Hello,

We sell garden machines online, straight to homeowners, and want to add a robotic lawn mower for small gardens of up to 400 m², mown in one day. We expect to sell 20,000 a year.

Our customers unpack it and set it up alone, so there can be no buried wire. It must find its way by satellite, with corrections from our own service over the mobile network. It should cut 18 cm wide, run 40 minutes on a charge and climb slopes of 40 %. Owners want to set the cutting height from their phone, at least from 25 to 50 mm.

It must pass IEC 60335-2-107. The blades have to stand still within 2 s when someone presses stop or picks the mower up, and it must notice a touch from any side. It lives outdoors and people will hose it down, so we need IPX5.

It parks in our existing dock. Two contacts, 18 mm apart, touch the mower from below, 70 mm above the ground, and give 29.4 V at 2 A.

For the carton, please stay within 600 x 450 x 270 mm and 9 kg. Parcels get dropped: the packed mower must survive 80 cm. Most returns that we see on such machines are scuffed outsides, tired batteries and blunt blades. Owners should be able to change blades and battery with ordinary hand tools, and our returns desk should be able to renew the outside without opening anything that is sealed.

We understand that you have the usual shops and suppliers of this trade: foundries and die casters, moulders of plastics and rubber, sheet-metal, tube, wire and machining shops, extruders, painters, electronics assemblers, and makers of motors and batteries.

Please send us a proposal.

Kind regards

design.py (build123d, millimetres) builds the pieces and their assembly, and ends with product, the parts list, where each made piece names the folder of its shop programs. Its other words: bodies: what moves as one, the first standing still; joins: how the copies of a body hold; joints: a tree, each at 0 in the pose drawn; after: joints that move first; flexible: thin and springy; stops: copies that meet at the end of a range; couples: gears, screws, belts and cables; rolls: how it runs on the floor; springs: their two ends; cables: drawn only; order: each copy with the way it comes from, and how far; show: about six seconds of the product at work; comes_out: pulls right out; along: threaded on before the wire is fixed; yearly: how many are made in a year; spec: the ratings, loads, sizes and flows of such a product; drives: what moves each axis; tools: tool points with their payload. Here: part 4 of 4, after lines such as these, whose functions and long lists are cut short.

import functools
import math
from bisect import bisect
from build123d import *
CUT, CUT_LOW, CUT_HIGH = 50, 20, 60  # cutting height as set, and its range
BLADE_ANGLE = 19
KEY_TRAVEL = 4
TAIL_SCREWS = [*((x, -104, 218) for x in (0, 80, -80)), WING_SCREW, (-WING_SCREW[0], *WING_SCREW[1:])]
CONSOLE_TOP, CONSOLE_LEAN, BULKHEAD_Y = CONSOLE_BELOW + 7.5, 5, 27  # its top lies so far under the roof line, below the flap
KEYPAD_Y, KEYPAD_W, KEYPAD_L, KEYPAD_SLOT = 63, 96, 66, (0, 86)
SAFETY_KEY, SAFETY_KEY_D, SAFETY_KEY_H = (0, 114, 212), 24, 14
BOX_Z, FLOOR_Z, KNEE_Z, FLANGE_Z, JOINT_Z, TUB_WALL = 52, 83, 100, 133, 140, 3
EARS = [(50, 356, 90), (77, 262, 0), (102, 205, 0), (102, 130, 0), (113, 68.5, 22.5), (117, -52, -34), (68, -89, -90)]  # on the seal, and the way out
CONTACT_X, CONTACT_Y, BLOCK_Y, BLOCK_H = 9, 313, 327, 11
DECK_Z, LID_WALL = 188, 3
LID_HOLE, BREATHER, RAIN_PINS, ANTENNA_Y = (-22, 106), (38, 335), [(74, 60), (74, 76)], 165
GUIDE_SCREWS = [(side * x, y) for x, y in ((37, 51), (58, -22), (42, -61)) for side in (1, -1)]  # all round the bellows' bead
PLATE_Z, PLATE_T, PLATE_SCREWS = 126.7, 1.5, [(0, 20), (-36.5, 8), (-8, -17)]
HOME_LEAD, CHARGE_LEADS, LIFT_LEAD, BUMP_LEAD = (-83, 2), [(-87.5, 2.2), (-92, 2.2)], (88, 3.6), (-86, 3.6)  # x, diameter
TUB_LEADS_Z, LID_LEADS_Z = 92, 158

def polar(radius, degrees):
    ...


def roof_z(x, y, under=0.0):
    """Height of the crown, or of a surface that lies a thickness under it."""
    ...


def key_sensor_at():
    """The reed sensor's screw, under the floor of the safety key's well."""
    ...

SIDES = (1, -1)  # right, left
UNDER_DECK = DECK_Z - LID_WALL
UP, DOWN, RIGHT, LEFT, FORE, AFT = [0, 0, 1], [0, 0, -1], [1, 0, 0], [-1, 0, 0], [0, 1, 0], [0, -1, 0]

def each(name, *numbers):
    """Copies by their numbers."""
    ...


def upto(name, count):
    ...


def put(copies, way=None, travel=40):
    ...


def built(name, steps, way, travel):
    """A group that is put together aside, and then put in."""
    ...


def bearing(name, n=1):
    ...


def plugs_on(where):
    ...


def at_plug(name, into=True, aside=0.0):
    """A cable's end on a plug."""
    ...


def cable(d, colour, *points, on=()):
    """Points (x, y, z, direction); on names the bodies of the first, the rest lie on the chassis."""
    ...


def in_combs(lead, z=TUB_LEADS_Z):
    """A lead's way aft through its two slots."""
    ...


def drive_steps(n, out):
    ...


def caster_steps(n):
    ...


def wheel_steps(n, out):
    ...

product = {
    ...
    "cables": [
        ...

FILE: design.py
        *(cable(lead[1], colour, (side * CONTACT_X, CONTACT_Y - 12, FLOOR_Z + TUB_WALL + 1.7, AFT), (-28 + 2 * side, 268, 92, [-0.6, -0.8, 0]), (-60 + 2 * side, 238, 102, [-0.7, -0.7, 0]),
                *in_combs(lead), (-52 + 2 * side, 68 + side, 122, [0.7, -0.2, 0.7]), (-18 + 2 * side, 48, 158, AFT), at_plug("main charge", aside=2 * side))
          for side, colour, lead in zip(SIDES, ("red", "black"), CHARGE_LEADS)),
        # The loops of the lift lead and the link let the lid be lifted 120 before they are unplugged
        cable(LIFT_LEAD[1], "grey", at_plug("lift lift", False), (-10, 290, 134, [-0.6, -0.8, 0]), (-34, 268, 118, DOWN), (-8, 262, 97, RIGHT), (60, 238, 103, [0.7, -0.7, 0]),
              *in_combs(LIFT_LEAD), (54, 72, 126, [-0.6, -0.2, 0.7]), (30, 52, 153, AFT), at_plug("main lift")),
        cable(4, "grey", at_plug("main link", False), (-14, -51, 152, LEFT), (-60, -53, 150, LEFT), (-76, -39, 150, FORE), (-58, -25, 152, RIGHT), (-14, -25, 154, RIGHT), at_plug("nav link")),
        cable(3.6, "grey", at_plug("tail tail", False), (46, -58, 177, FORE), (44, -42, 160, [-0.2, 0.4, -1]), (34, -31, 153, [-0.7, 0.7, 0]), at_plug("nav tail")),
        cable(BUMP_LEAD[1], "grey", at_plug("bump bump", False), (-14, 331, 110, LEFT), (-52, 322, 122, [-0.5, -0.7, 0.4]), (-63, 295, 130, AFT), (-62, 250, 138, [-0.3, -0.9, 0.2]),
              *in_combs(BUMP_LEAD, LID_LEADS_Z), (-48, 79, 150, RIGHT), at_plug("nav bump")),
        cable(0.6, "white", (*KEYPAD_SLOT, round(roof_z(*KEYPAD_SLOT, CONSOLE_TOP + 0.3), 1), DOWN), (-4, 88, 212, [-0.3, 0.4, -1]),
              (*LID_HOLE, DECK_Z + 4, DOWN), (*LID_HOLE, 178, DOWN), (-10, 88, 160, AFT), at_plug("nav keypad")),
        cable(2, "grey", (key_sensor_at()[0] - 24, SAFETY_KEY[1], key_sensor_at()[2] - 1.8, LEFT), (LID_HOLE[0] + 6, LID_HOLE[1] + 2, DECK_Z + 4, DOWN),
              (LID_HOLE[0] + 6, LID_HOLE[1] + 1, 168, DOWN), (-19, 100, 160, AFT), at_plug("nav key")),
        cable(1.8, "black", (-21, ANTENNA_Y - 8, DECK_Z + 5, LEFT), (-34, 138, 201, [0.1, -1, 0.2]), (LID_HOLE[0] - 8, LID_HOLE[1], DECK_Z + 4, DOWN), (LID_HOLE[0] - 8, LID_HOLE[1], 178, DOWN),
              (-18, 103, 167, [0.9, -0.4, 0]), at_plug("nav gnss")),
        cable(1.2, "black", (-70, ANTENNA_Y - 45, UNDER_DECK - 0.8, [0, -1, -0.3]), (-56, 92, 178, [0.5, -0.8, -0.1]), (-36, 69, 170, [0.7, -0.7, 0]), at_plug("nav lte")),
        *(cable(1.4, "blue", (x - 12, y, UNDER_DECK - 1.7, LEFT), (50, (y + 68) / 2, 174, [-0.5, 0, -1]), (38, 68 + aside, 161, LEFT), at_plug("nav rain", aside=aside))
          for (x, y), aside in zip(RAIN_PINS, (-1.25, 1.25)))],
    "order": [
        put("Lower chassis-1"), put(upto("Contact sleeve", 2), DOWN), put(upto("Screw seal", 2), DOWN), put(upto("Contact", 2), DOWN), put(upto("Contact screw", 2), DOWN), put(each("Terminal", 1, 2), UP, 70),
        put(upto("Terminal washer", 2), UP, 70), put(each("Terminal nut", 1, 2), UP, 70), put("Contact block-1", DOWN), put(upto("Block screw", 2), DOWN),
        {"group": "lead", "steps": [put("Lead screw-1"), put("Height wheel-1", DOWN), put(bearing("Lead"), DOWN)]},
        {"group": "height drive", "steps": [put("Motor plate-1"), put(["Height gearbox-1", "Height motor-1", "Height shaft-1"], UP), put(upto("Height motor screw", 2), DOWN),
                                            put("Height pinion-1", DOWN)]},
        {"group": "carrier", "steps": [put("Motor cup-1"), put("Lead nut-1", AFT), put("Magnet-7", UP), put(["Blade motor-1", "Blade rotor-1"], UP, 120),
                                       put(upto("Motor screw", 3), DOWN), put("Cup seal-1", UP, 110)]},
        *built("cutting unit", [put("Guide-1"), put(upto("Slide rod", 2), UP), put("@lead", UP), put("@height drive", UP, 70), put(upto("Plate screw", len(PLATE_SCREWS)), UP, 70), put("Home sensor-1", UP, 60), put("Sensor screw-1", UP, 60),
                                put("@carrier", UP, 130), put("Bellows-1", DOWN, 60), put("Bellows clamp-1", DOWN, 20)], UP, 100),
        put(upto("Guide screw", len(GUIDE_SCREWS)), UP, 80), *drive_steps(1, RIGHT), *drive_steps(2, LEFT),
        *built("main board", [put("Main board-1"), put(plugs_on("main"), UP)], UP, 60), put(upto("Main board screw", 4), UP, 60), put("Chassis seal-1", UP, 60),
        {"group": "navigation", "steps": [put("Navigation board-1"), put(plugs_on("nav"), DOWN)]},
        {"group": "lift sensors", "steps": [put("Lift board-1"), put(plugs_on("lift"), UP)]},
        {"group": "tail sensors", "steps": [put("Tail board-1"), put(plugs_on("tail"), UP)]},
        {"group": "bump sensor", "steps": [put("Bump board-1"), put(plugs_on("bump"), DOWN)]},
        {"group": "key", "steps": [put("Stop key-1"), put(upto("Key magnet", 2), DOWN)]},
        {"group": "flap", "steps": [put("Console flap-1"), put("Magnet-9", DOWN)]},
        # The keypad is stuck on first; its plug and the reed sensor's go down through the deck as the console is lowered
        {"group": "console", "steps": [put("Console-1"), put("Keypad-1", UP), put("Magnet-8", UP), put("Key sensor-1", DOWN), put("Sensor screw-2", DOWN),
                                       *built("safety key", [put("Safety key-1"), put("Magnet-10", DOWN)], UP, 30), put("@flap", UP), put("Flap pin-1", RIGHT), put("Flap pin-2", LEFT)]},
        *built("lid", [put("Upper chassis-1"), *built("breather", [put("Breather-1"), put("Breather seal-1", DOWN, 15)], UP, 40), put("Console gasket-1", UP),
                       put(upto("Electrode seal", 2), UP), put(upto("Rain electrode", 2), UP),
                       put(each("Terminal", 3, 4), DOWN, 80), put(each("Terminal nut", 3, 4), DOWN, 80), put("GNSS antenna-1", UP), put("LTE antenna-1", DOWN, 80), put(upto("Key spring", 2), UP), put("@key", UP),
                       put("@console", UP, 60), put(upto("Console screw", 4), DOWN, 110), put(upto("Lift spring", 4), DOWN, 80), put(upto("Plunger", 4), DOWN, 90),
                       put(upto("Post spring", 4), UP), put(upto("Tie sleeve", 4), UP), put(upto("Ball head", 4), UP), put(upto("Tie screw", 4), DOWN, 90), put(upto("Magnet", 4), DOWN, 60),
                       *(step for n in range(1, 5) for step in built(f"boot {n}", [put(f"Boot-{n}"), put(f"Boot clip-{n}", DOWN, 10)], UP, 45)),
                       put("@navigation", DOWN, 80), put(upto("Navigation board screw", 4), DOWN, 80), put("@bump sensor", DOWN), put(upto("Bump board screw", 2), DOWN),
                       put("@lift sensors", DOWN), put("@tail sensors", DOWN), put(upto("Lift board screw", 4), DOWN)], UP, 90),
        put(upto("Chassis screw", 2 * len(EARS)), DOWN, 90), *built("pack", [put("Battery-1"), put("Pack plug-1", FORE), put("Battery pad-1", UP)], DOWN, 60),
        *built("hatch", [put("Hatch-1"), put("Hatch seal-1", UP)], DOWN, 20), put(upto("Hatch screw", 4), DOWN),
        put("Guard-1", DOWN), put(upto("Guard screw", 3), DOWN), put("Hub-1", DOWN), put("Hub washer-1", DOWN), put("Hub screw-1", DOWN),
        put("Set screw-1", [*polar(1, BLADE_ANGLE + 45), 0], 8),
        *built("disc", [put("Disc-1"), put(upto("Blade sleeve", 4), UP), put(upto("Blade nut", 4), UP), put(upto("Blade", 4), DOWN), put(upto("Blade screw", 4), DOWN)], DOWN, 30), put(upto("Disc screw", 4), DOWN),
        *caster_steps(1), *caster_steps(2), *wheel_steps(1, RIGHT), *wheel_steps(2, LEFT),
        *built("shell", [put("Shell-1"), put("Nose funnel-1", FORE), put(upto("Socket", 4), DOWN, 190), put(each("Magnet", 5, 6), DOWN, 160), put("Bezel-1", UP), put("Top cover-1", UP, 140),
                         put("Rear wall-1", DOWN, 150), put(upto("Tail screw", len(TAIL_SCREWS)), DOWN, 150)], UP, 210)],
    "show": [{"move": {"height": CUT_LOW - CUT, "spindle": 720}, "seconds": 1.2},
             {"move": {"roll": 600, "spindle": 4320}, "seconds": 2.4, "steady": True},
             {"move": {"left swivel": 180, "right swivel": 180, "height": CUT_HIGH - CUT, "spindle": 5400}, "seconds": 0.9},
             {"move": {"roll": 300, "spindle": 7200}, "seconds": 1.2, "steady": True},
             {"move": {"stop key": KEY_TRAVEL}, "seconds": 0.3}, {"move": {"stop key": 0, "flap": 100}, "seconds": 0.6}],
    "spec": {"size": [405, 545, 245], "grams": 8100, "volts": 25.2, "watts": 70, "run_hours": 0.67, "ip": 5}}  # IPX5
